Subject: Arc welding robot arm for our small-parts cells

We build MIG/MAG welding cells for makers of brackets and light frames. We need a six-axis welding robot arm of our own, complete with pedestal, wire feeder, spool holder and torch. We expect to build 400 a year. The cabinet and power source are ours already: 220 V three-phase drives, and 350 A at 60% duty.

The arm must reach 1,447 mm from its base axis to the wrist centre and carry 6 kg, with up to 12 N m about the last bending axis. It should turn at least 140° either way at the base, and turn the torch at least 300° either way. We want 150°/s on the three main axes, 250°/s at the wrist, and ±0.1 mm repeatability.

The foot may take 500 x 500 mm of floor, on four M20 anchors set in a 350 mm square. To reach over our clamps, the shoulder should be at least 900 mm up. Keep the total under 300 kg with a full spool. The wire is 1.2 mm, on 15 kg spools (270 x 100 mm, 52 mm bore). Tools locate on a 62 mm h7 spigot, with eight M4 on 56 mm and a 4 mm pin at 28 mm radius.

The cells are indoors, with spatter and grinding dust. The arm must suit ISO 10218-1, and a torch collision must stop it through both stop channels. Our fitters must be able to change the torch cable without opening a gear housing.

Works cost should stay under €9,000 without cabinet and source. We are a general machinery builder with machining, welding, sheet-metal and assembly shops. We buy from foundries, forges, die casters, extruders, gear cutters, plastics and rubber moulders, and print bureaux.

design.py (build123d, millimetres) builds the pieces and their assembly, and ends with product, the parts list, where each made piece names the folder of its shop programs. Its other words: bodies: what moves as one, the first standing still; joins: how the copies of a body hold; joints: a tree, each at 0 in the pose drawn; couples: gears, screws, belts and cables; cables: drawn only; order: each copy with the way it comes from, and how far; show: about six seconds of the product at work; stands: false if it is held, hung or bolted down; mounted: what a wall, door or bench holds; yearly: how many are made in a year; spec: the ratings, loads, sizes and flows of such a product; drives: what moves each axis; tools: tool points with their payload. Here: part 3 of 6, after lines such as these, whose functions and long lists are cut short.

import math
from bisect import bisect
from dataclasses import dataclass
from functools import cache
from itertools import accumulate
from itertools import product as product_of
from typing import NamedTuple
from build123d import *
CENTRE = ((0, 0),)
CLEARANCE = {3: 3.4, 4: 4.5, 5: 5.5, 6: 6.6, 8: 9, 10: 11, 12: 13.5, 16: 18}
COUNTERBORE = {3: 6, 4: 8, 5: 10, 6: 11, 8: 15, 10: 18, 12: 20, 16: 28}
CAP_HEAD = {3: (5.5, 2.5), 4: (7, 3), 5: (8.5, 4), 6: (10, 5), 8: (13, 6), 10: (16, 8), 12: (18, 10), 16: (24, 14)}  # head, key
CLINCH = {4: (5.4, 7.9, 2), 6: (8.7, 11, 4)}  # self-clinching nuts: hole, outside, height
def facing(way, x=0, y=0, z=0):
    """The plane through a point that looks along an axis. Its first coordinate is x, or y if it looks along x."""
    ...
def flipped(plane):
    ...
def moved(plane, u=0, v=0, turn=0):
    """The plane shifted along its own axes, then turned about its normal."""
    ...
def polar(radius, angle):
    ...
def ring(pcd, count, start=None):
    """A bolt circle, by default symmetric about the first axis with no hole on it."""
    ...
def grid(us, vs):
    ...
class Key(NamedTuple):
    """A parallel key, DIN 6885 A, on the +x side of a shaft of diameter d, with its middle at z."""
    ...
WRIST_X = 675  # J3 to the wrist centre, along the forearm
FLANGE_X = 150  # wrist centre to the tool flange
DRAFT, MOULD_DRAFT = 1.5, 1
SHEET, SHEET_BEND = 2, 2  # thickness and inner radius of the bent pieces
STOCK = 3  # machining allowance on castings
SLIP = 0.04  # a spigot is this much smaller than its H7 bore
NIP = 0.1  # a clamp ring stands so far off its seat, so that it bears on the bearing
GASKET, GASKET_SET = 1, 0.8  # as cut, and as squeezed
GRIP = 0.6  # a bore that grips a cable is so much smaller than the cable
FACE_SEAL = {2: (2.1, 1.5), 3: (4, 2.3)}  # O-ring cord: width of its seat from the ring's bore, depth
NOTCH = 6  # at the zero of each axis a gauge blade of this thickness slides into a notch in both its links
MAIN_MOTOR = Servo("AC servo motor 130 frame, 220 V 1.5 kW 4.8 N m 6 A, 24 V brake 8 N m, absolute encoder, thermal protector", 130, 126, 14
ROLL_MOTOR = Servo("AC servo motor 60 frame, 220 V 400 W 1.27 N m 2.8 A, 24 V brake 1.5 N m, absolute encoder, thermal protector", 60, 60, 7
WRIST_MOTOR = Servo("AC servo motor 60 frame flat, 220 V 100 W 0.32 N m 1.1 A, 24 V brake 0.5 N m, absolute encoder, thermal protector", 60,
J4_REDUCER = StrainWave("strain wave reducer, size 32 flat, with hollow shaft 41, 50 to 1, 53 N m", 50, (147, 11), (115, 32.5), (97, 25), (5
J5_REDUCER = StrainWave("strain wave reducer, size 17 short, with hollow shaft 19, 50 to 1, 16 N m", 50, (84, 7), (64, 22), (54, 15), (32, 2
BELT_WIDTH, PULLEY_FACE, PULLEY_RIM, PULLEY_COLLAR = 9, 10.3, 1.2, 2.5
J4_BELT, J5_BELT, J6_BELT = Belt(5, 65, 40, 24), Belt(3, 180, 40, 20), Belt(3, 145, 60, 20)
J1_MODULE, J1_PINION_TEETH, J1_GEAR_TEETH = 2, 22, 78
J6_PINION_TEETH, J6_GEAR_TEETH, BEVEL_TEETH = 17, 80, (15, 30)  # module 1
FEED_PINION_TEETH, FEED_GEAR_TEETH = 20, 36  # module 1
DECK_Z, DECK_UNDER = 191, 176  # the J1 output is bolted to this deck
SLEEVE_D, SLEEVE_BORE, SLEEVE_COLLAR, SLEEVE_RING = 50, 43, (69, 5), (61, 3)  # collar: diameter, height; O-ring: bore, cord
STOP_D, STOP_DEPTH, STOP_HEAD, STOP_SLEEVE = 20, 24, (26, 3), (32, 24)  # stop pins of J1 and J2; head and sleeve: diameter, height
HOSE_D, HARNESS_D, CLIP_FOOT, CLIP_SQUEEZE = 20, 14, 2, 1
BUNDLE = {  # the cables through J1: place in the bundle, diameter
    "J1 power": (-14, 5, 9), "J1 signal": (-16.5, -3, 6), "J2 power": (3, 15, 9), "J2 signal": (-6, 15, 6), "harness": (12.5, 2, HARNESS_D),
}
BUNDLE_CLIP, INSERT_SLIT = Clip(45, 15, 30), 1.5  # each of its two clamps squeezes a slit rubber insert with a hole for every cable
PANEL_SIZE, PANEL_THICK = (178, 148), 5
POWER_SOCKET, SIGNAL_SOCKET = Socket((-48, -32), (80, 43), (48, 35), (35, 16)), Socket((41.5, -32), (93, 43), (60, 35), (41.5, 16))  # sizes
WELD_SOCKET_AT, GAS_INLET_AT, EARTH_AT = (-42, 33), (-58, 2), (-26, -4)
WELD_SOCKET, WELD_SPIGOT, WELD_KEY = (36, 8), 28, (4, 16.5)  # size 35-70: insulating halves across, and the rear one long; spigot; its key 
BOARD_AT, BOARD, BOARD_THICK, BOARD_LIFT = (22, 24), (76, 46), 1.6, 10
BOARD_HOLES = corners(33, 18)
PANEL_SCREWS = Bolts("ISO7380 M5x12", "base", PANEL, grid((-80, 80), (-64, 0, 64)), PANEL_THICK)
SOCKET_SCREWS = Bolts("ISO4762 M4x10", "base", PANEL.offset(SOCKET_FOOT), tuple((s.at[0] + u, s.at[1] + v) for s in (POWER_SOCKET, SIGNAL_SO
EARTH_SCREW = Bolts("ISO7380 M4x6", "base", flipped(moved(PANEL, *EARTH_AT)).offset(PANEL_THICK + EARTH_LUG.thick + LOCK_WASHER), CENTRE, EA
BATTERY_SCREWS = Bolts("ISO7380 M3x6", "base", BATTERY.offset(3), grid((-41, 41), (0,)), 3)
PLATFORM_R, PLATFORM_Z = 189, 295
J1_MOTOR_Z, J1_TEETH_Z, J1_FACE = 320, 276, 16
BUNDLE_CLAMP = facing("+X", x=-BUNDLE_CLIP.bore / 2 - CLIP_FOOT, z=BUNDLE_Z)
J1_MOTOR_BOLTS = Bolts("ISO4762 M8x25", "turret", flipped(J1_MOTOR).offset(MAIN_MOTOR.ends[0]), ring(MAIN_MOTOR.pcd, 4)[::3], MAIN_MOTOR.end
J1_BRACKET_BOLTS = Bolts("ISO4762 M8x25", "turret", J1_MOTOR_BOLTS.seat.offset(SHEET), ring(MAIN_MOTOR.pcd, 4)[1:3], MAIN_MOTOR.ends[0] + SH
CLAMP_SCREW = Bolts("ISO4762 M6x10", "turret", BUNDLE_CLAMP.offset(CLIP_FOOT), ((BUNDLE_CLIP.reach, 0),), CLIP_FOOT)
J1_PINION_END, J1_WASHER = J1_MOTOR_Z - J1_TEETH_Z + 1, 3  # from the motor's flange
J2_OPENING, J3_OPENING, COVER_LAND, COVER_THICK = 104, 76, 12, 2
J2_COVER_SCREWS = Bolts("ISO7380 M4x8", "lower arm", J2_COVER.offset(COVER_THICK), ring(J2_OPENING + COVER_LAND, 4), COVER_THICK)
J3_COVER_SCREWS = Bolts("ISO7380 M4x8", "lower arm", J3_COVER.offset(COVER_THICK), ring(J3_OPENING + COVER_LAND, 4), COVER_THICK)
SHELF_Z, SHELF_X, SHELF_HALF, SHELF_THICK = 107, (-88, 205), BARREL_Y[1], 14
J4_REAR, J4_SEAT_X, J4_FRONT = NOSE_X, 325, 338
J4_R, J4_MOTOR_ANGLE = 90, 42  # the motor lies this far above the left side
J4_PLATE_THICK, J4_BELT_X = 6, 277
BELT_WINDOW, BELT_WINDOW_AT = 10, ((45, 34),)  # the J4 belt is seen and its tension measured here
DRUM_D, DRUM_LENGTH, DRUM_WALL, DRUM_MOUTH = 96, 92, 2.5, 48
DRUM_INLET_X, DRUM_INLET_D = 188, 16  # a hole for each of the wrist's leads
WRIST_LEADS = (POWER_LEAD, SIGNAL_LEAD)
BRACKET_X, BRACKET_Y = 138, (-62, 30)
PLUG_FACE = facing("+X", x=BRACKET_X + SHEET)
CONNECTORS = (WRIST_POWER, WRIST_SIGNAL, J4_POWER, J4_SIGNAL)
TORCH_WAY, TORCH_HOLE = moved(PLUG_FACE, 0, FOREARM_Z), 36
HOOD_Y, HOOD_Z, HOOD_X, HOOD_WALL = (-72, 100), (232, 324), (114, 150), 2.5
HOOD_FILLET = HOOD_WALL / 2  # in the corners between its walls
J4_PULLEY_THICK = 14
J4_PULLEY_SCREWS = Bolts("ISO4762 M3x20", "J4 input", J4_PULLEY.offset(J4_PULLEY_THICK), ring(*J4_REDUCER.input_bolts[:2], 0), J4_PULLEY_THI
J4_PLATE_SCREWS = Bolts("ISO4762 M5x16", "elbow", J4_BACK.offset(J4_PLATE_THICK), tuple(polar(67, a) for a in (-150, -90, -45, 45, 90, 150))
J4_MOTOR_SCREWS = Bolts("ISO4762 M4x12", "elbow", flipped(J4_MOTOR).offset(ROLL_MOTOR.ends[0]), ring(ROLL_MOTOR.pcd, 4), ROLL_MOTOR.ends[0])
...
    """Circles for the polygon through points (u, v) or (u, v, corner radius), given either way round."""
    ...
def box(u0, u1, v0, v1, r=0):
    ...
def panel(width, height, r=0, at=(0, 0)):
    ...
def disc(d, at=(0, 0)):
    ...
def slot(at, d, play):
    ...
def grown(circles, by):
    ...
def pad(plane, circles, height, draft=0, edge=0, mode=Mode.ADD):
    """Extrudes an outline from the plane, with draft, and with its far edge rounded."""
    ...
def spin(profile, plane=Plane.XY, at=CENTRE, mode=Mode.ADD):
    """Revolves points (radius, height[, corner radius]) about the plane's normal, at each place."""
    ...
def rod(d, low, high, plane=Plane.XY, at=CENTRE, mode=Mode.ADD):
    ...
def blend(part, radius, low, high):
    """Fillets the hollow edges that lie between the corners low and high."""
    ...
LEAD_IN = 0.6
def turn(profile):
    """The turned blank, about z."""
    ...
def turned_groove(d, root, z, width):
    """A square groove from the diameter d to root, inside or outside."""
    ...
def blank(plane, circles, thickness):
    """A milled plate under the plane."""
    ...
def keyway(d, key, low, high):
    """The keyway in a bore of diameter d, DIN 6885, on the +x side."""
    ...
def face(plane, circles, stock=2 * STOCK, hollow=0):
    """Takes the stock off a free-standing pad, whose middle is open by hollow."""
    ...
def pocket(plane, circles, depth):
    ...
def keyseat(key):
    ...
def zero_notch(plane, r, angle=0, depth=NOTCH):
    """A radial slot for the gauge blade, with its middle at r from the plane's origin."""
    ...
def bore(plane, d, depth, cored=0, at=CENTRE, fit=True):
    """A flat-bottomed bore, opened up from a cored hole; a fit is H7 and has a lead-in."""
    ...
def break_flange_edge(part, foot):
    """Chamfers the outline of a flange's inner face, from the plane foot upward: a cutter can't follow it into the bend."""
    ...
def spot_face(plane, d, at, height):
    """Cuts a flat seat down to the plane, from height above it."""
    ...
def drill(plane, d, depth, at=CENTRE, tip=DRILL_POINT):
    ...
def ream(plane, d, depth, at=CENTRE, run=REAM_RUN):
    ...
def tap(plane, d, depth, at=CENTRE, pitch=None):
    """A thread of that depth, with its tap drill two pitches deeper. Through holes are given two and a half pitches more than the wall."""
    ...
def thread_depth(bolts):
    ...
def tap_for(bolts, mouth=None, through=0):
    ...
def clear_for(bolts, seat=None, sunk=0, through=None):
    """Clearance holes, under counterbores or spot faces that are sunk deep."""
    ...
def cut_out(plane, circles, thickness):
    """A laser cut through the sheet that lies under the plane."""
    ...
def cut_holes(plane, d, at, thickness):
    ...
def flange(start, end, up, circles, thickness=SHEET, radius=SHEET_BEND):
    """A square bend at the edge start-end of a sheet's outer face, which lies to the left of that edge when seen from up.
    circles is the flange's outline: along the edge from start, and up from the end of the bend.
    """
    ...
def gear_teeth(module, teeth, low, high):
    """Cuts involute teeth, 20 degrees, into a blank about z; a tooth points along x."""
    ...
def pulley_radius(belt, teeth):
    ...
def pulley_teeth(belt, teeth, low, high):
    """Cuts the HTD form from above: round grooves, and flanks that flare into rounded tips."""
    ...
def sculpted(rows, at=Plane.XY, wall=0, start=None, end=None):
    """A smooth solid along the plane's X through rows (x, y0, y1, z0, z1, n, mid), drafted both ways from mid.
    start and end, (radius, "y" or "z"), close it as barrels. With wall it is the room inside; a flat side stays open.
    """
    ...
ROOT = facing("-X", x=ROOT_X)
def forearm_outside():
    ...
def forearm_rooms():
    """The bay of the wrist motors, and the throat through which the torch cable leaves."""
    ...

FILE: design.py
def make_forearm():
    lip = facing("+Y", x=WRIST_X, y=J5_BOSS_Y)
    with BuildPart() as beam:
        add(forearm_outside())
        add(forearm_rooms(), mode=Mode.SUBTRACT)
        for span in ((520, WRIST_X + 50), (ROOT_X, 522)):
            face(DECK, box(*span, -50, 50), STOCK)
        for screws in (J5_SLIDE_SCREWS, J6_SLIDE_SCREWS, COVER_SCREWS):
            tap_for(screws, through=BAY_LEDGE)
        drill(LEAD_WAY.offset(1), LEAD_HOLE, BEAM_WALL + 2)
        pocket(lip.offset(2), disc(J5_BOSS_D + 1), 2)
        bore(lip, J5_REDUCER.flange[0] + 1, J5_BOSS_Y - J5_SEAT.origin.Y, cored=J5_REDUCER.spigot[0] - 5, fit=False)
        bore(J5_SEAT, J5_REDUCER.spigot[0], J5_SEAT.origin.Y - DECK_Y + 0.5, cored=J5_REDUCER.spigot[0] - 5)
        tap_for(J5_CASE_BOLTS)
        zero_notch(lip, J5_BOSS_D / 2, -90)
        face(ROOT, disc(ROOT_D), STOCK + 1)
        bore(ROOT, ROOT_PILOT, 4, cored=J4_SLEEVE[0])
        zero_notch(ROOT, ROOT_D / 2 + 2, 0, 8)
        drill(ROOT, CLEARANCE[ROOT_BOLTS.d], ROOT_THICK + 1, ROOT_BOLTS.at)
        for way in (1, -1):  # seats for the screw heads
            side = facing("+Z" if way > 0 else "-Z", z=way * (ROOT_D / 2 + 1))
            pocket(side, box(ROOT_X + ROOT_THICK, ROOT_X + ROOT_THICK + 16, -56, 56, 7), ROOT_D / 2 - BEAM_HALF + 0.5)
    return beam.part


COVER_ENDS = {"start": (28, "z"), "end": (COVER_HALF, "z")}


@cache
def forearm_cover_outside():
    with BuildPart() as cover:
        add(sculpted(COVER_ROWS, Plane.XZ, **COVER_ENDS))
        pad(facing("-Y", y=COVER_Y + STOCK), [COVER_EAR], STOCK - GASKET_SET + COVER_SCREWS.grip + 1.5, DRAFT)
        for x, z in COVER_SCREWS.at:  # the heads sit in scallops that open to the side
            pad(COVER_SCREWS.seat.offset(1.5), [(x, z, 4.5), (x + 12 * (not z), 1.3 * z, 6)], 45, -1, mode=Mode.SUBTRACT)
    return cover.part


@cache
def forearm_cover_room():
    with BuildPart() as room:
        add(sculpted(COVER_ROWS, Plane.XZ, COVER_WALL, **COVER_ENDS))
        for x, z in COVER_SCREWS.at:
            pad(DECK.offset(48), [(x, z, 8.8), (x + 12 * (not z), 1.3 * z, 10.5)], -54, 1, mode=Mode.SUBTRACT)
    return room.part


def make_forearm_cover():
    joint = facing("+Y", y=COVER_Y)
    with BuildPart() as cover:
        add(forearm_cover_outside())
        add(forearm_cover_room(), mode=Mode.SUBTRACT)
        face(joint, box(COVER_X[0] - 2, COVER_EAR[0] + COVER_EAR[2] + 2, -COVER_HALF - 2, COVER_HALF + 2), STOCK)
        for side in (1, -1):
            pocket(joint, box(*REBATE_X, side * (REBATE_HALF - 10), side * REBATE_HALF, 3.5), REBATE_DEPTH)
        drill(joint, CLEARANCE[COVER_SCREWS.d], COVER_SCREWS.grip + 1, COVER_SCREWS.at)
        spot_face(COVER_SCREWS.seat, COUNTERBORE[COVER_SCREWS.d], COVER_SCREWS.at, 2)
    return cover.part


# ---------------------------------------------------------------- wrist


@cache
def wrist_outside():
    rear, front = HEAD_X[0], HEAD_X[1] + STOCK
    with BuildPart() as wrist:
        add(sculpted(WRIST_ROWS, start=(36, "y")))
        pad(OVAL_FACE.offset(2), grown(OVAL, 0.5), -14)
        rod(J5_REDUCER.output[0] + 8, -10, 2, WRIST_HUB)
        spin([(0, rear - 2), (HEAD_D / 2, rear, 6), (HEAD_D / 2, front - 1), (0, front + 1)], facing("+X"))
        blend(wrist.part, 3, (-40, -HEAD_D / 2 - 1, -40), (front, -31, 40))
    return wrist.part


@cache
def wrist_room():
    floor = GEAR_ROOM[1] + 2
    with BuildPart() as room:
        spin([(0, HEAD_X[0] - 3), (19, HEAD_X[0] - 3), (19, floor), (39, floor, 3), (39, HEAD_X[1] + STOCK + 1), (0, HEAD_X[1] + STOCK + 1)], facing("+X"))
    return room.part


def make_wrist_body():
    rear, shoulder, end = flipped(PINION_AXIS.offset(WRIST_PLUG_X)), PINION_BEARINGS_X[1] + PINION_BEARING[2], PINION_TEETH_X[1] + 1
    with BuildPart() as wrist:
        add(wrist_outside())
        add(wrist_room(), mode=Mode.SUBTRACT)
        face(WRIST_HUB, disc(J5_REDUCER.output[0] + 10), STOCK + 2)
        bore(WRIST_HUB, J5_REDUCER.output[0], WRIST_PILOT)
        zero_notch(WRIST_HUB, 38, 90, 12)
        drill(WRIST_HUB.offset(-WRIST_PILOT), CLEARANCE[3], J5_OUTPUT_BOLTS.grip + 1, J5_OUTPUT_BOLTS.at)
        bore(WRIST_HUB.offset(-WRIST_PILOT), 29, J5_OUTPUT_BOLTS.grip + 1, fit=False)
        pocket(OVAL_FACE.offset(2), grown(OVAL, 2), 2)
        bore(OVAL_FACE, BEVEL_POCKET, OVAL_FACE.origin.Y - WRIST_FLOOR, fit=False)
        tap_for(OVAL_SCREWS)
        tap(OVAL_FACE, SET_SCREW, 10, ((SPACER_SCREW_X, 0),))
        face(HEAD_FACE, disc(HEAD_D + 2), STOCK + 1, hollow=78)
        bore(HEAD_FACE, J6_BEARING[1], HEAD_X[1] - J6_GEAR_X, cored=78)
        bore(facing("+X", x=J6_GEAR_X), GEAR_ROOM[0], J6_GEAR_X - GEAR_ROOM[1], cored=38, fit=False)
        bore(TUBE_SCREWS.mouth, TUBE[0], GEAR_ROOM[1] - HEAD_X[0] + 3, cored=38)
        tap_for(CAP_SCREWS)
        tap_for(TUBE_SCREWS, through=GEAR_ROOM[1] - HEAD_X[0] + 1)
        spot_face(rear, 27, CENTRE, 4)
        spot_face(flipped(PINION_AXIS.offset(shoulder)), PINION_BEARING[1] - 0.5, CENTRE, shoulder - WRIST_PLUG_X)
        spot_face(flipped(PINION_AXIS.offset(end)), SHOULDER_D[1], CENTRE, end - WRIST_PLUG_X)
        bore(rear, PINION_BEARING[1], shoulder - WRIST_PLUG_X)
    return wrist.part


# ---------------------------------------------------------------- turned pieces of the joints


def tube_profile(inner, outer):
    """A turned section from steps (d, from, to) of the bore and of the outside, both rising along z; the corners that lead are chamfered."""
    points = []
    for steps, way in ((outer, 1), (inner[::-1], -1)):
        for k, (d, *span) in enumerate(steps):
            for z, inward, beside in zip(span[::way], (way, -way), (k - 1, k + 1)):
                step = (d - steps[beside][0]) * way if 0 <= beside < len(steps) else d
                c = 0.4 if step > 1.5 and d else 0
                points += [(d / 2 - way * c, z), (d / 2, z + inward * c)][:: inward * way] if c else [(d / 2, z)]
    return points


def make_j1_sleeve():
    """z = 0 is the deck. The reducer's output traps the collar, and squeezes the O-ring on its step."""
    low, top = DECK_UNDER - DECK_Z, J1_MOTOR_Z + 4 - DECK_Z
    (collar, under), step = SLEEVE_COLLAR, FACE_SEAL[SLEEVE_RING[1]][1]
    with BuildPart() as sleeve:
        turn(tube_profile([(SLEEVE_BORE, low, top)], [(SLEEVE_D + 0.04, low, -under), (collar, -under, -step), (SLEEVE_RING[0], -step, 0), (SLEEVE_D, 0, top)]))
    return sleeve.part


def make_stop_pin():
    """z = 0 is the post's face. The pin is pressed into its socket, and its head keeps the sleeve on."""
    (head, thick), top = STOP_HEAD, STOP_SLEEVE[1]
    with BuildPart() as pin:
        turn(tube_profile([(0, -STOP_DEPTH, top + thick)], [(STOP_D + 0.05, -STOP_DEPTH, top), (head, top, top + thick)]))
    return pin.part


def make_j1_pinion():
    d, start, teeth = MAIN_MOTOR.shaft[0], MAIN_MOTOR.spigot[1] + 3, J1_PINION_END - J1_FACE
    with BuildPart() as pinion:
        turn(tube_profile([(d, start, J1_PINION_END)], [(35, start, teeth), (J1_MODULE * (J1_PINION_TEETH + 2), teeth, J1_PINION_END)]))
        gear_teeth(J1_MODULE, J1_PINION_TEETH, teeth, J1_PINION_END)
        keyway(d, MAIN_MOTOR.key, start, J1_PINION_END)
    return pinion.part

def ring_pulley(belt, reducer, screws, thick, rim, bore_d, sunk):
    """A pulley that is centred on a reducer's input end and screwed to it; z = 0 is that end."""
    d = 2 * pulley_radius(belt, belt.driven)
    turn(tube_profile([(reducer.shaft[0], -1.5, 0), (bore_d, 0, thick)], [(d + 2 * PULLEY_COLLAR, -1.5, thick)]))
    pulley_teeth(belt, belt.driven, rim, thick)
    clear_for(screws, Plane.XY.offset(screws.grip), sunk)


def make_j4_pulley():
    with BuildPart() as pulley:
        ring_pulley(J4_BELT, J4_REDUCER, J4_PULLEY_SCREWS, J4_PULLEY_THICK, 3, J4_REDUCER.bore, 0)
    return pulley.part


def make_j5_pulley():
    with BuildPart() as pulley:  # its narrow bore keeps the cross shaft's bearing in the reducer
        ring_pulley(J5_BELT, J5_REDUCER, J5_PULLEY_SCREWS, J5_PULLEY_THICK, 1, CROSS_BEARING[1] - 2, J5_PULLEY_THICK - J5_PULLEY_SCREWS.grip)
    return pulley.part


J4_FLANGE_THICK = ROOT_X - J4_OUTPUT_X
J4_SPIGOT_TOP = J4_FLANGE_THICK + 3.8
J4_COLLARS = (J4_SPIGOT_TOP - 2 * J4_COLLAR_THICK, J4_SPIGOT_TOP - J4_COLLAR_THICK, J4_SPIGOT_TOP)  # the sleeve's, then the guide's; the forearm traps both


def make_j4_flange():
    thick, (low, _, top) = J4_FLANGE_THICK, J4_COLLARS
    with BuildPart() as hub:
        turn(tube_profile([(J4_REDUCER.output[0], -3, 0), (J4_SLEEVE[0], 0, low), (J4_SLEEVE[2] + 0.6, low, top)], [(ROOT_D, -3, thick), (ROOT_PILOT - SLIP, thick, top)]))
        pocket(facing("+Z", z=top), slot((ROOT_PILOT / 2 - 2, 0), NOTCH, NOTCH), J4_COLLAR_THICK + 0.4)  # for the guide's lug
        clear_for(J4_OUTPUT_BOLTS, Plane.XY.offset(J4_OUTPUT_BOLTS.grip), thick - J4_OUTPUT_BOLTS.grip)
        tap_for(ROOT_BOLTS, Plane.XY.offset(thick), through=thick + 3)
    return hub.part


def make_j4_sleeve():
    """Pressed into the J4 flange, so that it runs true in the wave generator."""
    (d, bore_d, collar), (low, top, _) = J4_SLEEVE, J4_COLLARS
    rear = top - J4_SLEEVE_LENGTH
    with BuildPart() as sleeve:
        turn(tube_profile([(bore_d, rear, top)], [(d - 0.2, rear, -2), (d + 0.1, 0, low), (collar, low, top)]))
    return sleeve.part


def make_cable_guide():
    """The leads are pressed into its two grooves, which the sleeve then closes. Behind the sleeve its tube runs on through their coils, back to the axis."""
    (_, low, top), mouth, way = J4_COLLARS, CABLE_GUIDE_REAR - J4_OUTPUT_X, (0, -TORCH_DROP)
    rear = low - J4_SLEEVE_LENGTH

    def tube_ends(d):
        return [Plane.XY.offset(z) * outline(disc(d, at)) for z, at in ((mouth, (0, 0)), (rear, way))]

    with BuildPart() as guide:
        spin(tube_profile([(0, rear, top)], [(CABLE_GUIDE_D, rear, low), (J4_SLEEVE[2], low, top)]))
        pad(Plane.XY.offset(low), box(0, ROOT_PILOT / 2 - 0.7, 0.2 - NOTCH / 2, NOTCH / 2 - 0.2), J4_COLLAR_THICK)  # lug
        loft(tube_ends(TORCH_BORE + 2 * CABLE_GUIDE_WALL))
        loft(tube_ends(TORCH_BORE), mode=Mode.SUBTRACT)
        spin([(0, rear), (TORCH_BORE / 2, rear), (TORCH_BORE / 2, top - 2), (TORCH_BORE / 2 + LEAD_IN, top), (0, top)], at=(way,), mode=Mode.SUBTRACT)
        for lead in WRIST_LEADS:
            groove = [(*place, (lead.d - GRIP / 2) / 2) for place in (lead.in_guide, polar(J4_SLEEVE[2], lead.groove))]
            pad(Plane.XY.offset(rear), groove, top - rear, mode=Mode.SUBTRACT)
    return guide.part


def make_cross_shaft():
    """z is measured from the apex of the bevel pair. The pin's hole is drilled through the hub of the shimmed pinion."""
    (d, _, width), small, tip = CROSS_BEARING, BEVEL_HUBS[0][0], BEVEL_FLOOR - 0.4
    near, far, end = (y + J6_CENTRES for y in (*CROSS_BEARINGS_Y, CROSS_END_Y))
    with BuildPart() as shaft:
        turn(tube_profile([(0, end, tip)], [(d, end, far), (d + 2, far, near - width), (d, near - width, near), (small, near, tip)]))
        keyseat(PULLEY_KEY)
        drill(facing("+X", x=small / 2, z=BEVEL_PIN.origin.Z), SPRING_PIN[0], small + 0.5)
    return shaft.part


def make_pinion_shaft():
    (d, _, width), (low, top) = PINION_BEARING, PINION_TEETH_X
    shoulder = PINION_BEARINGS_X[1] + width
    with BuildPart() as shaft:
        turn(tube_profile([(0, PINION_END_X, top)], [(d, PINION_END_X, shoulder), (SHOULDER_D[0], shoulder, low), (J6_PINION_TEETH + 2, low, top)]))
        gear_teeth(1, J6_PINION_TEETH, low, top)
        keyseat(BEVEL_KEY)
        tap_for(BEVEL_SCREW, facing("-Z", z=PINION_END_X))
    return shaft.part


def make_bearing_spacer():
    """Lies between the outer rings; a dog-point screw in its groove keeps the front one against the wrist's shoulder."""
    with BuildPart() as spacer:
        turn(tube_profile([(18, *SPACER_X)], [(SPACER_D, *SPACER_X)]))
        turned_groove(SPACER_D, SPACER_GROOVE[0], SPACER_SCREW_X, SPACER_GROOVE[1])
    return spacer.part


def make_shaft_spacer():
    """Lies between the inner rings, so that the end screw clamps bevel gear, shim and both rings against the shaft's shoulder."""
    with BuildPart() as spacer:
        turn([*tube_profile([], [(SHOULDER_D[0], *SPACER_X)]), *((SHAFT_SPACER_BORE / 2, x) for x in SPACER_X[::-1])])
    return spacer.part


def make_central_tube():
    (d, bore_d, rim, thick), floor, end = TUBE, GEAR_ROOM[1], FLANGE_X - 4
    with BuildPart() as tube:
        turn(tube_profile([(bore_d, HEAD_X[0], end)], [(d - SLIP, HEAD_X[0], floor), (rim, floor, floor + thick), (d, floor + thick, end)]))
        clear_for(TUBE_SCREWS, Plane.XY.offset(floor + thick))
    return tube.part


def spring_pockets(way, side):
    """Half of each spring lies in either half of the gear. A pocket is as long as the free spring, which presses on its end toward side."""
    (width, depth, corner), (*_, free, fitted) = SPRING_POCKET, GEAR_SPRING
    for angle in GEAR_SPRING_ANGLES:
        place = moved(moved(Plane.XY.offset(-J6_GEAR_THICK), turn=angle - side * SPLIT_TURN), GEAR_SPRING_R, side * (fitted - free) / 2)
        pocket(place if way == "+Z" else flipped(place), panel(width, free, corner), depth)


def make_j6_gear():
    """The fixed half of the scissor gear; z = 0 is the face that clamps the bearing's inner ring."""
    end, back, teeth, seat = RETAINER[1] - J6_GEAR_STACK, -J6_GEAR_THICK, J6_FACE - J6_GEAR_THICK, -J6_GEAR_PILOT - NIP
    with BuildPart() as gear:
        turn(tube_profile([(FLANGE_BORE, end, seat), (J6_BEARING[0] + 0.02, seat, 0)], [(SPLIT_HUB - 2 * SLIP, end, back), (J6_GEAR_TEETH + 2, back, teeth), (FLANGE_TRACK, teeth, 0)]))
        gear_teeth(1, J6_GEAR_TEETH, back, teeth)
        spring_pockets("-Z", 1)
        clear_for(J6_GEAR_SCREWS, facing("-Z", z=end), through=seat - end)
    return gear.part


def make_j6_gear_ring():
    """The sprung half, in the fixed half's frame. It turns freely on the hub, and so follows run-out and wear.

    With slack springs its teeth stand half a pitch off. The pinion is slid into the ring and held, the flange is turned until the teeth line up, and the pinion goes home.
    """
    back, front = -J6_GEAR_THICK - SPLIT_FACE, -J6_GEAR_THICK
    with BuildPart() as gear:
        turn(tube_profile([(SPLIT_HUB, back, front)], [(J6_GEAR_TEETH + 2, back, front)]))
        gear_teeth(1, J6_GEAR_TEETH, back, front)
        spring_pockets("+Z", -1)
    return gear.part


def make_gear_retainer():
    """Clamped on the gear's hub, which is a nip longer than the ring is thick."""
    with BuildPart() as retainer:
        lid(disc(RETAINER[0]), J6_GEAR_SCREWS, RETAINER[1])
        cut_holes(Plane.XY.offset(RETAINER[1]), FLANGE_BORE, CENTRE, RETAINER[1])
    return retainer.part


def make_gear_spring():
    wire, d, _, _, fitted = GEAR_SPRING
    return make_ring(d - 2 * wire, d, fitted)


def make_tool_flange():
    """z = 0 is the tool face: bore 44, spigot 62 h7, 8 x M4 on 56 and a pin hole 4 H7."""
    (spigot, step), back = FLANGE_SPIGOT, J6_GEAR_X - J6_GEAR_PILOT - FLANGE_X
    shoulder, groove = J6_GEAR_X + J6_BEARING[2] - FLANGE_X, TUBE_RING[0] + 1.7 * TUBE_RING[1]
    with BuildPart() as spindle:
        turn(tube_profile([(FLANGE_BORE, back, 0)], [(J6_BEARING[0], back, shoulder), (FLANGE_TRACK, shoulder, -step), (spigot - 0.02, -step, 0)]))
        turned_groove(FLANGE_BORE, groove, TUBE_RING_X, 2.65)
        tap(Plane.XY, INSULATOR_SCREWS.d, 9, INSULATOR_SCREWS.at)
        ream(Plane.XY, 4, 9, FLANGE_PIN)
        tap_for(J6_GEAR_SCREWS, facing("-Z", z=back))
    return spindle.part


def make_bearing_cap():
    """z = 0 is the wrist's face; the cap clamps the bearing's split outer ring, and liquid gasket fills the nip."""
    seal = CAP_THICK - J6_SEAL[2]
    with BuildPart() as cap:
        turn(tube_profile([(J6_BEARING[1] + 0.02, NIP, CAP_PILOT), (80, CAP_PILOT, seal), (J6_SEAL[1], seal, CAP_THICK)], [(HEAD_D, NIP, CAP_THICK)]))
        clear_for(CAP_SCREWS, Plane.XY.offset(CAP_SCREWS.grip), CAP_THICK - CAP_SCREWS.grip)
        zero_notch(Plane.XY.offset(CAP_THICK), HEAD_D / 2, 0, 4)
    return cap.part


def make_torch_insulator():
    """Repeats the flange's spigot and pin on its front, so that the torch comes back to the same place."""
    top, end = Plane.XY.offset(INSULATOR_THICK), INSULATOR_THICK + MOUNT_SPIGOT[1]
    with BuildPart() as insulator:
        turn(tube_profile([(FLANGE_SPIGOT[0] + 0.04, -3, 0), (SWIVEL_D + 3, 0, end)], [(INSULATOR_D, -3, INSULATOR_THICK), (MOUNT_SPIGOT[0] - SLIP, INSULATOR_THICK, end)]))
        clear_for(INSULATOR_SCREWS, Plane.XY.offset(INSULATOR_SCREWS.grip), INSULATOR_THICK - INSULATOR_SCREWS.grip)
        ream(top, 4, INSULATOR_THICK + 1, FLANGE_PIN)
        ream(top, 4, 10, MOUNT_PIN)
        tap_for(MOUNT_SCREWS, top, through=INSULATOR_THICK + 3)
        zero_notch(top, INSULATOR_D / 2 + 4, 0, 8)
    return insulator.part


# ---------------------------------------------------------------- plates, covers and brackets of the arm


WELD_KEYWAY = box(-WELD_KEY[1], 0, -WELD_KEY[0] / 2, WELD_KEY[0] / 2, 0.5)  # keeps the welding socket from turning with its plug


def make_connector_plate():
    """z = 0 is its outer face."""
    with BuildPart() as plate:
        pad(Plane.XY, panel(*PANEL_SIZE, 8), -PANEL_THICK)
        cut_holes(Plane.XY, CLEARANCE[PANEL_SCREWS.d], PANEL_SCREWS.at, PANEL_THICK)
        for socket in (POWER_SOCKET, SIGNAL_SOCKET):
            cut_out(Plane.XY, panel(*socket.cut, 2, socket.at), PANEL_THICK)
        cut_holes(Plane.XY, WELD_SPIGOT + 0.4, (WELD_SOCKET_AT,), PANEL_THICK)
        cut_out(moved(Plane.XY, *WELD_SOCKET_AT), grown(WELD_KEYWAY, 0.2), PANEL_THICK)
        cut_holes(Plane.XY, 12.4, (GAS_INLET_AT, BOARD_AT), PANEL_THICK)
        drill(moved(Plane.XY, *BOARD_AT), 4.2, PANEL_THICK + 1, BOARD_HOLES)  # clinch standoffs
        tap_for(SOCKET_SCREWS, Plane.XY, through=PANEL_THICK)
        tap_for(EARTH_SCREW, moved(Plane.XY, *EARTH_AT), through=PANEL_THICK)  # the coat is masked round it, and where the plate lies on the base
        tap_for(BATTERY_SCREWS, moved(Plane.XY, *BOARD_AT), through=PANEL_THICK)
    return plate.part


def clinch_holes(screws):
    cut_holes(screws.mouth, CLINCH[screws.d][0], screws.at, SHEET)


def make_harness_bracket():
    """Lies under two bolts of the J1 motor, round the front of its body."""
    foot, edge, half = J1_MOTOR_BOLTS.seat.origin.Z, BUNDLE_CLAMP.origin.X - SHEET - SHEET_BEND, 60
    side = ((edge, half), (-58, half, 4), (-58, 51), (-36, 29))
    with BuildPart() as bracket:
        pad(facing("+Z", z=foot), polygon(*side, *((x, -y, *r) for x, y, *r in side[::-1])), SHEET)
        flange((edge, -half, foot), (edge, half, foot), (0, 0, 1), polygon((0, 0), (2 * half, 0), (2 * half, 24, 8), (0, 24, 8)))
        cut_holes(J1_BRACKET_BOLTS.seat, CLEARANCE[J1_BRACKET_BOLTS.d], J1_BRACKET_BOLTS.at, SHEET)
        clinch_holes(CLAMP_SCREW)
    return bracket.part


def make_clamp_insert():
    """Each cable is pushed in through its own slit. The clamp squeezes the insert, and with it every cable."""
    d, half = BUNDLE_CLIP.bore + CLIP_SQUEEZE, BUNDLE_CLIP.width / 2
    with BuildPart() as insert:
        rod(d, -half, half)
        for x, y, lead in BUNDLE.values():
            toward = moved(Plane.XY.offset(-half), turn=math.degrees(math.atan2(y, x)))
            rod(lead - GRIP, -half, half, at=((x, y),), mode=Mode.SUBTRACT)
            pad(toward, box(math.hypot(x, y), d, -INSERT_SLIT / 2, INSERT_SLIT / 2), BUNDLE_CLIP.width, mode=Mode.SUBTRACT)
    return insert.part


def make_battery_board():
    with BuildPart() as board:
        pad(Plane.XY, panel(*BOARD), BOARD_THICK)
        rod(3.2, 0, BOARD_THICK, at=BOARD_HOLES, mode=Mode.SUBTRACT)
    return board.part


def lid(circles, screws, thick=COVER_THICK):
    pad(Plane.XY, circles, thick)
    cut_holes(Plane.XY.offset(thick), CLEARANCE[screws.d], screws.at, thick)


def make_shoulder_cover():
    with BuildPart() as cover:
        lid(disc(J2_OPENING + 2 * COVER_LAND + 1), J2_COVER_SCREWS)
    return cover.part


def make_elbow_cover():
    with BuildPart() as cover:
        lid(disc(J3_OPENING + 2 * COVER_LAND + 1), J3_COVER_SCREWS)
    return cover.part


def make_oval_cover():
    with BuildPart() as cover:
        lid(grown(OVAL, 0.5), OVAL_SCREWS)
    return cover.part


def make_oval_gasket():
    """Keeps the bevel pair's grease in."""
    with BuildPart() as gasket:
        lid(grown(OVAL, 0.5), OVAL_SCREWS, GASKET)
    return gasket.part


def make_j4_motor_plate():
    """z = 0 is the face toward the motor; x points at the motor."""
    top, motor = Plane.XY.offset(J4_PLATE_THICK), (J4_BELT.centres, 0)
    with BuildPart() as plate:
        pad(Plane.XY, [(0, 0, 76), (motor[0] + 24, -24, 8), (motor[0] + 24, 24, 8)], J4_PLATE_THICK)
        cut_holes(top, J4_SLEEVE[0] + 5, CENTRE, J4_PLATE_THICK)
        cut_holes(top, ROLL_MOTOR.spigot[0] + 0.3, (motor,), J4_PLATE_THICK)
        cut_holes(top, BELT_WINDOW, BELT_WINDOW_AT, J4_PLATE_THICK)
        for place in J4_PLATE_SCREWS.at:  # the slots set the belt's tension
            cut_out(top, slot(place, CLEARANCE[J4_PLATE_SCREWS.d], 1.5), J4_PLATE_THICK)
        tap_for(J4_MOTOR_SCREWS, moved(facing("-Z"), *motor), through=J4_PLATE_THICK)
        tap_for(DRUM_SCREWS, facing("-Z"), through=J4_PLATE_THICK)
    return plate.part


def make_motor_slide():
    top = Plane.XY.offset(SLIDE_THICK)
    with BuildPart() as slide:
        pad(Plane.XY, panel(*SLIDE, 4), SLIDE_THICK)
        cut_holes(top, WRIST_MOTOR.spigot[0] + 0.3, CENTRE, SLIDE_THICK)
        for place in SLIDE_SLOTS:
            cut_out(top, slot(place, CLEARANCE[4], 1.5), SLIDE_THICK)
        tap_for(J5_MOTOR_SCREWS, top, through=SLIDE_THICK)
    return slide.part


def make_cover_gasket():
    top, (rear, _) = Plane.XY.offset(GASKET), COVER_X
    with BuildPart() as gasket:
        pad(Plane.XY, [(rear + 26, -18, 26), (WRIST_X, 0, COVER_HALF), (rear + 26, 18, 26)], GASKET)
        pad(Plane.XY, [COVER_EAR], GASKET)
        cut_out(top, box(*REBATE_X, -REBATE_HALF, REBATE_HALF, 3), GASKET)
        cut_out(top, [(rear + 22, -15, 16), (WRIST_X, 0, 32), (rear + 22, 15, 16)], GASKET)
        cut_holes(top, CLEARANCE[COVER_SCREWS.d], COVER_SCREWS.at, GASKET)
    return gasket.part


def make_plug_bracket():
    (far, near), edge = BRACKET_Y, BRACKET_X + SHEET + SHEET_BEND
    top = HOOD_Z[1] - SHELF_Z - 12
    wide, knee = near - HOOD_SCREWS.at[1][0] - 12, top - 22  # an arm reaches over the J4 motor's tail to the hood's screw
    with BuildPart() as bracket:
        pad(facing("+Z", z=SHELF_Z), polygon((edge, far), (edge + 24, far, 5), (edge + 24, near, 5), (edge, near)), SHEET)
        flange((edge, near, SHELF_Z), (edge, far, SHELF_Z), (0, 0, 1), polygon((0, 0), (near - far, 0), (near - far, top, 14), (wide, top, 8), (wide, knee, 8), (0, knee, 12)))
        cut_holes(BRACKET_SCREWS.seat, CLEARANCE[BRACKET_SCREWS.d], BRACKET_SCREWS.at, SHEET)
        cut_holes(TORCH_WAY, TORCH_HOLE, CENTRE, SHEET)
        for connector in CONNECTORS:
            cut_holes(PLUG_FACE, connector.thread + 0.4, (connector.at,), SHEET)
        clinch_holes(HOOD_SCREWS)
    return bracket.part


HOOD_MOUTH = facing("+X", x=HOOD_X[1])
HOOD_NOTCH = box(BRACKET_Y[0] - 2, 40, HOOD_Z[0] - 2, HOOD_Z[0] + 14), 28  # the leads come in from below


@cache
def hood_form(inset):
    """The outside, or with the wall as inset the room inside: a wide shell with a raised field, and a hump over the plugs."""
    (rear, front), (far, near), (low, top) = HOOD_X, HOOD_Y, HOOD_Z
    with BuildPart() as form:
        pad(HOOD_MOUTH, grown(box(far, near, low, top, 16), -inset), rear - front + inset, MOULD_DRAFT, 8 - inset)
        pad(HOOD_MOUTH, grown(box(0, near - 12, low + 12, top - 9, 10), -inset), rear - front - 5 + inset, MOULD_DRAFT, 3.5 - inset)
        pad(HOOD_MOUTH, grown(box(far + 5, 24, low + 22, top + 8, 14), -inset), rear - front - 18 + inset, MOULD_DRAFT, 7 - inset)
        blend(form.part, HOOD_FILLET + inset, (0, far, low), (front, near, top + 8))
    return form.part


def hood_wells(inset, mode):
    """The two wells in which the screws sit: their outside, or their inside."""
    r, floor = 6.5 - inset, HOOD_SCREWS.grip * bool(inset)
    spin([(0, floor), (r, floor), (r + 1, 50), (0, 50)], HOOD_SCREWS.mouth, HOOD_SCREWS.at, mode)


@cache
def hood_room():
    with BuildPart() as room:
        add(hood_form(HOOD_WALL))
        hood_wells(0, Mode.SUBTRACT)
        pad(HOOD_MOUTH, HOOD_NOTCH[0], -HOOD_NOTCH[1], 3)
    return room.part


def make_hood():
    with BuildPart() as hood:
        add(hood_form(0))
        add(hood_room(), mode=Mode.SUBTRACT)
        hood_wells(2, Mode.SUBTRACT)
        cut_holes(HOOD_SCREWS.seat, CLEARANCE[HOOD_SCREWS.d], HOOD_SCREWS.at, HOOD_SCREWS.grip)
    return hood.part


def drum_line(inset):
    """The drum's section from its rim to its end: outside, or inset."""
    r, top = DRUM_D / 2 - inset, DRUM_LENGTH - inset
    return [(r, 0), (r - top * math.tan(math.radians(MOULD_DRAFT)), top, 10 - inset), (DRUM_MOUTH / 2, top)]


def drum_shell():
    spin(drum_line(0) + drum_line(DRUM_WALL)[::-1])
    for u, v in DRUM_SCREWS.at:
        pad(Plane.XY, [(u, v, 5), (0.93 * u, 0.93 * v, 5)], DRUM_SCREWS.grip, MOULD_DRAFT)
    cut_holes(Plane.XY.offset(DRUM_SCREWS.grip), CLEARANCE[DRUM_SCREWS.d], DRUM_SCREWS.at, DRUM_SCREWS.grip)


def make_cable_drum():
    """Holds the coils of the wrist's leads; z = 0 lies on the J4 motor plate."""
    with BuildPart() as drum:
        drum_shell()
        for lead in WRIST_LEADS:
            inlet = Plane((0, 0, J4_REAR - J4_PLATE_THICK - DRUM_INLET_X), z_dir=(*polar(1, J4_MOTOR_ANGLE - lead.inlet), 0))
            drill(inlet.offset(DRUM_D / 2), DRUM_INLET_D, 8)
    return drum.part


# ---------------------------------------------------------------- wire feeder

REACH = SHEET + SHEET_BEND
RELIEF = 3


def sheet_floor(plane, u0, u1, v0, v1):
    """The flat middle of a box, with a square relief at each corner."""
    pad(plane, box(u0, u1, v0, v1), SHEET)
    for place in grid((u0, u1), (v0, v1)):
        pad(plane, panel(2 * RELIEF, 2 * RELIEF, 0, place), SHEET, mode=Mode.SUBTRACT)


def side_wall(length, height, wider):
    """A flange that is wider at both ends above its bend, to close the corners."""
    points = (0, 0), (length, 0), (length, 2), (length + wider[1], 2), (length + wider[1], height), (-wider[0], height), (-wider[0], 2), (0, 2)
    return polygon(*(point for point in points if point[1] != 2 or wider[point[0] > 0]))

def make_feeder_case():
    """The far wall is the flat middle; the two ends and the floor are bent from it, and the lip from the floor."""
    x0, x1, y, z0, z1 = FEEDER_X[0] + REACH, FEEDER_X[1] - REACH, FEEDER_Y[0], FEEDER_Z + REACH, FEEDER_TOP - SHEET
    up, long, tall, deep = (0, 1, 0), x1 - x0 - 2 * RELIEF, z1 - z0 - RELIEF, FEEDER_Y[1] - SHEET - 1 - y - REACH
    with BuildPart() as case:
        pad(facing("+Y", y=y), polygon((x0, -z1), (x1, -z1), (x1, -z0 - RELIEF), (x1 - RELIEF, -z0 - RELIEF), (x1 - RELIEF, -z0), (x0 + RELIEF, -z0), (x0 + RELIEF, -z0 - RELIEF), (x0, -z0 - RELIEF)), SHEET)
        flange((x0, y, z0 + RELIEF), (x0, y, z1), up, side_wall(tall, deep, (RELIEF + REACH, 0)))
        flange((x1, y, z1), (x1, y, z0 + RELIEF), up, side_wall(tall, deep, (0, RELIEF + REACH)))
        flange((x1 - RELIEF, y, z0), (x0 + RELIEF, y, z0), up, side_wall(long, LIP_Y - y - 2 * REACH, (RELIEF + 1.5,) * 2))
        flange((x1 + 1.5, LIP_Y - REACH, FEEDER_Z), (x0 - 1.5, LIP_Y - REACH, FEEDER_Z), (0, 0, 1), box(0, x1 - x0 + 3, 0, LIP_TOP - z0))
        cut_holes(FEEDER_FLOOR, FOOT_BUSH[0] + 0.4, FEEDER_BOLTS.at, SHEET)
        cut_holes(DRIVE_SCREWS.mouth.offset(SHEET), CLEARANCE[DRIVE_SCREWS.d], DRIVE_SCREWS.at, SHEET)
        cut_holes(WIRE_IN, FITTING_HOLE, CENTRE, SHEET)
        cut_holes(WIRE_OUT, OUTLET_D + 0.4, CENTRE, SHEET)
        cut_holes(WIRE_OUT, CLEARANCE[CONNECTOR_SCREWS.d], CONNECTOR_SCREWS.at, SHEET)
        cut_holes(HOSE_INLET, GLAND_THREAD[0] + 0.4, CENTRE, SHEET)
        cut_holes(VALVE_SCREWS.seat, CLEARANCE[VALVE_SCREWS.d], VALVE_SCREWS.at, SHEET)
        cut_holes(GAS_OUTLET, GAS_HOLE, CENTRE, SHEET)
        clinch_holes(FIXED_LEAF_SCREWS)
        cut_out(facing("-X", FEEDER_X[0], 4, 160), [(0, -25, 3), (0, 25, 3)], SHEET)  # narrow vent
        for k, width in enumerate(GRILLE_WIDTHS, -(len(GRILLE_WIDTHS) // 2)):
            cut_out(GRILLE, slot((0, k * GRILLE_PITCH), GRILLE_SLOT, (width - GRILLE_SLOT) / 2), SHEET)
    return case.part


def make_feeder_cover():
    (x0, x1), edge = FEEDER_X, FEEDER_Y[1] - REACH
    with BuildPart() as cover:
        pad(facing("+Z", z=FEEDER_TOP - SHEET), box(x0, x1, FEEDER_Y[0], edge), SHEET)
        height = FEEDER_TOP - REACH - FEEDER_Z
        flange((x0, edge, FEEDER_TOP), (x1, edge, FEEDER_TOP), (0, 0, -1), polygon((0, 0), (x1 - x0, 0), (x1 - x0, height, 4), (0, height, 4)))
        cut_out(LATCH, panel(*LATCH_CUT, 2), SHEET)
        clinch_holes(MOVING_LEAF_SCREWS)
    return cover.part


def make_feeder_insulator():
    top = facing("+Z", z=FEEDER_Z)
    with BuildPart() as plate:
        (rear, front), far, near = (FEEDER_X[0] + 8, FEEDER_X[1] - 4), -64, 36
        blank(top, box(rear, front, far, near), INSULATOR_PLATE)
        drill(top, FOOT_BUSH[0] + 0.2, INSULATOR_PLATE + 0.5, FEEDER_BOLTS.at)
        clear_for(DRIVE_SCREWS, facing("+Z", y=DRIVE_SCREWS.seat.origin.Y, z=FEEDER_Z), through=INSULATOR_PLATE)
    return plate.part


ROLL_AT, PIVOT_AT = grid((-ROLL_X, ROLL_X), (0,)), grid((-PIVOT[0], PIVOT[0]), (-PIVOT[1],))


def make_drive_plate():
    """Wire, rolls, blocks and the motor's housing are at welding voltage; this plate keeps them off the case."""
    with BuildPart() as plate:
        blank(DRIVE, box(-92, 92, -58, DRIVE.origin.Z - FEEDER_Z - SHEET), DRIVE_THICK)
        bore(DRIVE, 24, DRIVE_THICK + 0.5, fit=False)
        clear_for(FEED_MOTOR_SCREWS, sunk=DRIVE_THICK - FEED_MOTOR_SCREWS.grip)
        bore(DRIVE, 18, DRIVE_THICK + 0.5, at=(WELD_LEAD_WAY,), fit=False)
        tap(DRIVE, INSERT[1], DRIVE_THICK + 3.5, ROLL_AT + PIVOT_AT)
        drill(DRIVE, CLEARANCE[BLOCK_SCREWS.d], DRIVE_THICK + 0.5, tuple((u, -v) for u, v in BLOCK_SCREWS.at))
        tap_for(GUIDE_SCREWS, through=DRIVE_THICK)
        tap_for(DRIVE_SCREWS)
    return plate.part


def make_feed_pinion():
    with BuildPart() as pinion:
        turn(tube_profile([(FEED_SHAFT, 0.5, 21)], [(FEED_PINION_TEETH + 2, 0.5, FEED_FACE + 0.5), (17, FEED_FACE + 0.5, 21)]))
        gear_teeth(1, FEED_PINION_TEETH, 0.5, FEED_FACE + 0.5)
        tap(facing("-X", x=-8.5, z=FEED_SCREW_Z), SET_SCREW, 5.5)
    return pinion.part


def make_roll_gear():
    """Runs on two bronze bushes; its hub takes a standard feed roll, with a key and a circlip."""
    (low, top), (root, _, width) = ROLL_SPAN, CIRCLIP
    with BuildPart() as gear:
        turn(tube_profile([(ROLL_BUSH[1], low, top)], [(FEED_GEAR_TEETH + 2, low, FEED_FACE), (ROLL[0] + 4, FEED_FACE, ROLL_Z), (ROLL[0] - SLIP, ROLL_Z, top)]))
        turned_groove(ROLL[0], root, ROLL_Z + ROLL[2] + width / 2, width)
        keyseat(ROLL_KEY)
        gear_teeth(1, FEED_GEAR_TEETH, low, FEED_FACE)
    return gear.part


def make_pressure_arm():
    """x runs outward from the motor's axis and y up; the two arms are one piece, turned over."""
    top, under = Plane.XY.offset(ARM_THICK / 2), ARM_TOP - 12
    with BuildPart() as arm:
        blank(top, polygon((1, 54, 7), (22, 54, 6), (44, ARM_TOP, 10), (KNOB_X + 9, ARM_TOP, 2), (KNOB_X + 9, under, 2), (42, under, 5), (34, 20, 6), (22, 20, 6), (1, 41, 7)), ARM_THICK)
        ream(top, PIVOT_PIN[0], ARM_THICK + 2, (PIVOT,))
        tap(top, IDLER_SCREWS.d, ARM_THICK + 3, ((ROLL_X, IDLER_UP),))
        drill(facing("+Y", x=KNOB_X, y=ARM_TOP), 6.6, 13)
    return arm.part


def make_guide_block():
    """x runs outward along the wire from the motor's axis; z = 0 lies on the drive plate."""
    inner, outer = BLOCK_X
    with BuildPart() as block:
        blank(Plane.XY.offset(BLOCK_DEPTH), box(inner, outer, -BLOCK_SIDE / 2, BLOCK_SIDE / 2), BLOCK_DEPTH)
        drill(facing("+X", x=outer, z=WIRE_OFF), 5, 10)
        drill(facing("-X", x=inner, z=WIRE_OFF), 5, 1)
        drill(facing("-X", x=inner, z=WIRE_OFF), WIRE_WAY, outer - inner - 10)
        tap(facing("+Y", KNOB_X, BLOCK_SIDE / 2, ARM_THICK / 2), 5, BLOCK_SIDE + 2)
        tap(facing("-Z"), BLOCK_SCREWS.d, thread_depth(BLOCK_SCREWS), tuple((u, 0) for u, _ in BLOCK_SCREWS.at if u > 0))
    return block.part


def make_centre_guide():
    """Leads the wire from the rear roll to the front one; z = 0 lies on the drive plate, and y points down."""
    top, entry = Plane.XY.offset(GUIDE_DEPTH), facing("-X", -GUIDE_HALF, -WIRE_UP, WIRE_OFF)
    with BuildPart() as guide:
        blank(top, box(-GUIDE_HALF, GUIDE_HALF, -GUIDE_UP[1], -GUIDE_UP[0]), GUIDE_DEPTH)
        clear_for(GUIDE_SCREWS, top)
        drill(entry, 4, 1)
        drill(entry, WIRE_WAY, 2 * GUIDE_HALF + 0.5)
    return guide.part


def make_pressure_spring():
    wire, d, _, _, fitted = SPRING
    with BuildPart() as spring:
        spin([(d / 2 - wire, 0), (d / 2, 0), (d / 2, fitted), (d / 2 - wire, fitted)])
    return spring.part


# ---------------------------------------------------------------- spool holder


def make_spool_bracket():
    front, rear, reach = -60, -155, SPOOL_BRACKET + SPOOL_BEND
    edge = SPOOL.origin.Y - reach
    hub = Vector(front - SPOOL.origin.X, SPOOL.origin.Z - PLATFORM_Z - reach)

    def on_arm(out, side, r):
        spot = hub + Vector(out, side).rotate(Axis.Z, OUTLET_ANGLE)
        return spot.X, spot.Y, r

    half, end, back = OUTLET_WIDTH / 2 - 2, OUTLET_R[1] - 6, flipped(OUTLET).offset(SPOOL_BRACKET)
    with BuildPart() as bracket:
        pad(facing("+Z", z=PLATFORM_Z), polygon((front, edge), (rear, edge), (rear, 75, 8), (front, 75, 8)), SPOOL_BRACKET)
        upright = polygon((0, 0), (front - rear, 0), (front - rear, 40, 30), on_arm(14, -half, 40), on_arm(end, -half, 6), on_arm(end, half, 6), on_arm(-28, half, 40), (0, 40, 30))
        flange((front, edge, PLATFORM_Z), (rear, edge, PLATFORM_Z), (0, 0, 1), upright, SPOOL_BRACKET, SPOOL_BEND)
        break_flange_edge(bracket.part, Plane((0, 0, PLATFORM_Z + reach + SPOOL_RUN_OUT), x_dir=-SPOOL.z_dir))
        cut_holes(SPOOL_BRACKET_BOLTS.seat, CLEARANCE[SPOOL_BRACKET_BOLTS.d], SPOOL_BRACKET_BOLTS.at, SPOOL_BRACKET)
        cut_holes(back, 6, SPINDLE_SCREWS.at, SPOOL_BRACKET)
        cut_holes(back, 5, OUTLET_SCREWS.at, SPOOL_BRACKET)
    return bracket.part


def make_outlet_box():
    """x points away from the spool's axis, z = 0 lies on the bracket."""
    (inner, x), y, z0, z1 = OUTLET_R, OUTLET_WIDTH / 2 - REACH, REACH, OUTLET_DEPTH - REACH
    up, height, wide, deep = (-1, 0, 0), x - inner - REACH, 2 * (y - RELIEF), z1 - z0 - 2 * RELIEF
    with BuildPart() as outlet:
        sheet_floor(facing("+X", x=x - SHEET), -y, y, z0, z1)
        for side in (1, -1):
            ends = [(x, side * y, z0 + RELIEF), (x, side * y, z1 - RELIEF)][::-side]
            flange(*ends, up, side_wall(deep, 26, (RELIEF + 1.5,) * 2))
        flange((x, y - RELIEF, z0), (x, RELIEF - y, z0), up, side_wall(wide, 36, (RELIEF + REACH,) * 2))
        flange((x, RELIEF - y, z1), (x, y - RELIEF, z1), up, side_wall(wide, height, (RELIEF + REACH,) * 2))
        cut_holes(facing("+X", x=x, z=WIRE_LIFT), FITTING_HOLE, CENTRE, SHEET)
        cut_holes(facing("-Z"), CLINCH[OUTLET_SCREWS.d][0], OUTLET_SCREWS.at, SHEET)
    return outlet.part


def guard_line(inset):
    """The clear guard's section from its axis to its rim: outside, or inset to the face that lies on the tool."""
    return [(0, inset), (GUARD_R[0] - inset, inset, 12 - inset), (GUARD_R[1] - inset, GUARD_DEPTH)]


def make_spool_guard():
    near, far, half = GUARD_WINDOW
    with BuildPart() as guard:
        spin(guard_line(0) + guard_line(GUARD_WALL)[::-1])
        drill(facing("-Z"), 6, GUARD_WALL + 1, SPINDLE_SCREWS.at)
        pocket(facing("+X", x=GUARD_R[1], z=WIRE_LIFT), box(near, far, -half, half, 12), 28)
    return guard.part


# ---------------------------------------------------------------- bought units: servo motors; z = 0 is the flange's face, the shaft points along +z

GAP = 0.05  # running clearance inside bought units


def motor_outline(motor, side):
    """A square body whose corners are cleared for the flange screws."""
    half, corner = side / 2, (motor.pcd / 2 - CAP_HEAD[motor.screw][0] / 2 - 1) * math.sqrt(2)
    short = corner - half
    return polygon(*[(*tuple(Vector(half, s * short).rotate(Axis.Z, 90 * k))[:2], 3) for k in range(4) for s in (-1, 1)])


def rotor_d(motor):
    return 0.5 * motor.body


def small_socket(d, ends, side, width):
    """The socket for a latching rectangular plug, on a small motor's brake or encoder, which is d wide."""
    plane = facing("+X", d / 2 - 4, side * 7, -sum(ends) / 2)
    pad(plane, panel(width, 12, 1), 12)
    pad(plane.offset(12), panel(width - 3, 9), -4, mode=Mode.SUBTRACT)


def make_stator(motor):
    flange_end, end = motor.ends[:2]
    with BuildPart() as stator:
        pad(Plane.XY, panel(motor.frame, motor.frame, 0.14 * motor.frame), -flange_end)
        rod(motor.spigot[0] - SLIP, 0, motor.spigot[1])
        pad(Plane.XY.offset(-flange_end), motor_outline(motor, motor.body), flange_end - end)
        for k in range(4):  # cooling grooves
            for side in (-0.07, 0.07):
                pad(moved(Plane.XY.offset(-flange_end - 4), turn=90 * k), panel(3, 0.05 * motor.body, 0, (motor.body / 2, side * motor.body)), flange_end - end + 8, mode=Mode.SUBTRACT)
        rod(CLEARANCE[motor.screw], -flange_end, 0, at=ring(motor.pcd, 4), mode=Mode.SUBTRACT)
        rod(motor.shaft[0] + 6 + 2 * GAP, -end, motor.spigot[1], mode=Mode.SUBTRACT)
        rod(rotor_d(motor) + 1, 4 - end, -flange_end - 4, mode=Mode.SUBTRACT)
    return stator.part


def make_brake(motor):
    start, end = motor.ends[1:3]
    with BuildPart() as brake:
        pad(Plane.XY.offset(-start), motor_outline(motor, motor.body - 2), start - end, edge=1.5)
        if motor.large:  # power socket
            spin([(0, -4), (13, -4), (13, 8), (11, 8), (11, 20, 1), (0, 20)], facing("+X", x=motor.body / 2, z=-(start + end) / 2))
        else:
            small_socket(motor.body - 2, (start, end), 1, 13)
        rod(motor.shaft[0] + 6 + 2 * GAP, -end, -start, mode=Mode.SUBTRACT)
        rod(0.62 * motor.body + 1, -start - 7 - GAP, -start - 4 + GAP, mode=Mode.SUBTRACT)
    return brake.part


def make_encoder(motor):
    start, end = motor.ends[2:]
    with BuildPart() as encoder:
        spin([(0, -start), (motor.cap / 2, -start), (motor.cap / 2 - 1.5, -end, 5), (0.3 * motor.cap, -end), (0.3 * motor.cap - 0.8, 0.8 - end), (0, 0.8 - end)])
        if motor.large:  # signal socket
            spin([(0, -6), (9, -6), (9, 16, 1), (0, 16)], facing("+X", x=motor.cap / 2, z=-(start + end) / 2 + 2))
        else:
            small_socket(motor.cap - 2, (start, end), -1, 10)
        rod(0.6 * motor.cap, 5 - end, -start, mode=Mode.SUBTRACT)
    return encoder.part


def make_rotor(motor):
    """Shaft with its key, magnet drum, brake disc and encoder disc."""
    (d, length), (flange_end, stator_end, brake_end, _) = motor.shaft, motor.ends
    start, end = motor.spigot[1] + 3 + 4 * motor.large, length - 2
    key = Key(d, motor.key, end - start, (start + end) / 2)
    with BuildPart() as rotor:
        rod(d + 6, -brake_end - 4, motor.spigot[1] + 3 * motor.large)
        spin([(0, 0), (d / 2 - 0.01, 0), (d / 2 - 0.01, length - 0.5), (d / 2 - 0.5, length), (0, length)])
        rod(rotor_d(motor), 4 + GAP - stator_end, -flange_end - 4 - GAP)
        rod(0.62 * motor.body, -stator_end - 7, -stator_end - 4)
        rod(0.5 * motor.cap, -brake_end - 6, -brake_end - 4)
        pad(key.floor, grown(key.circles, -0.01), key.width)
        if motor.large:
            rod(6, length - 18, length, mode=Mode.SUBTRACT)
    return rotor.part


# ---------------------------------------------------------------- bought units: reducers; z = 0 is the flange's seat, the output looks along +z

O_RING_CORD, O_RING_Z = 3, -5
CENTRE_HUB = 70
OUTPUT_THREAD, INPUT_THREAD = 2, 7.5  # depths: times the screw's diameter, and in mm


def o_ring_bore(reducer):
    return reducer.spigot[0] - 5


def make_cycloid_case(reducer):
    (d, thick), (spigot, back), (body, front), inner = reducer.flange, reducer.spigot, reducer.body, reducer.output[0] - 14
    with BuildPart() as case:
        spin(tube_profile([(inner + 6 + 2 * GAP, -back, 7 - back + GAP), (inner + 2 * GAP, 7 - back + GAP, 0), (reducer.output[0] + 2 * GAP, 0, front)], [(spigot - SLIP, -back, 0), (d, 0, thick), (body, thick, front)]))
        turned_groove(spigot, o_ring_bore(reducer), O_RING_Z, 4)
        rod(CLEARANCE[reducer.case_bolts[2]], 0, thick, at=ring(*reducer.case_bolts[:2]), mode=Mode.SUBTRACT)
    return case.part
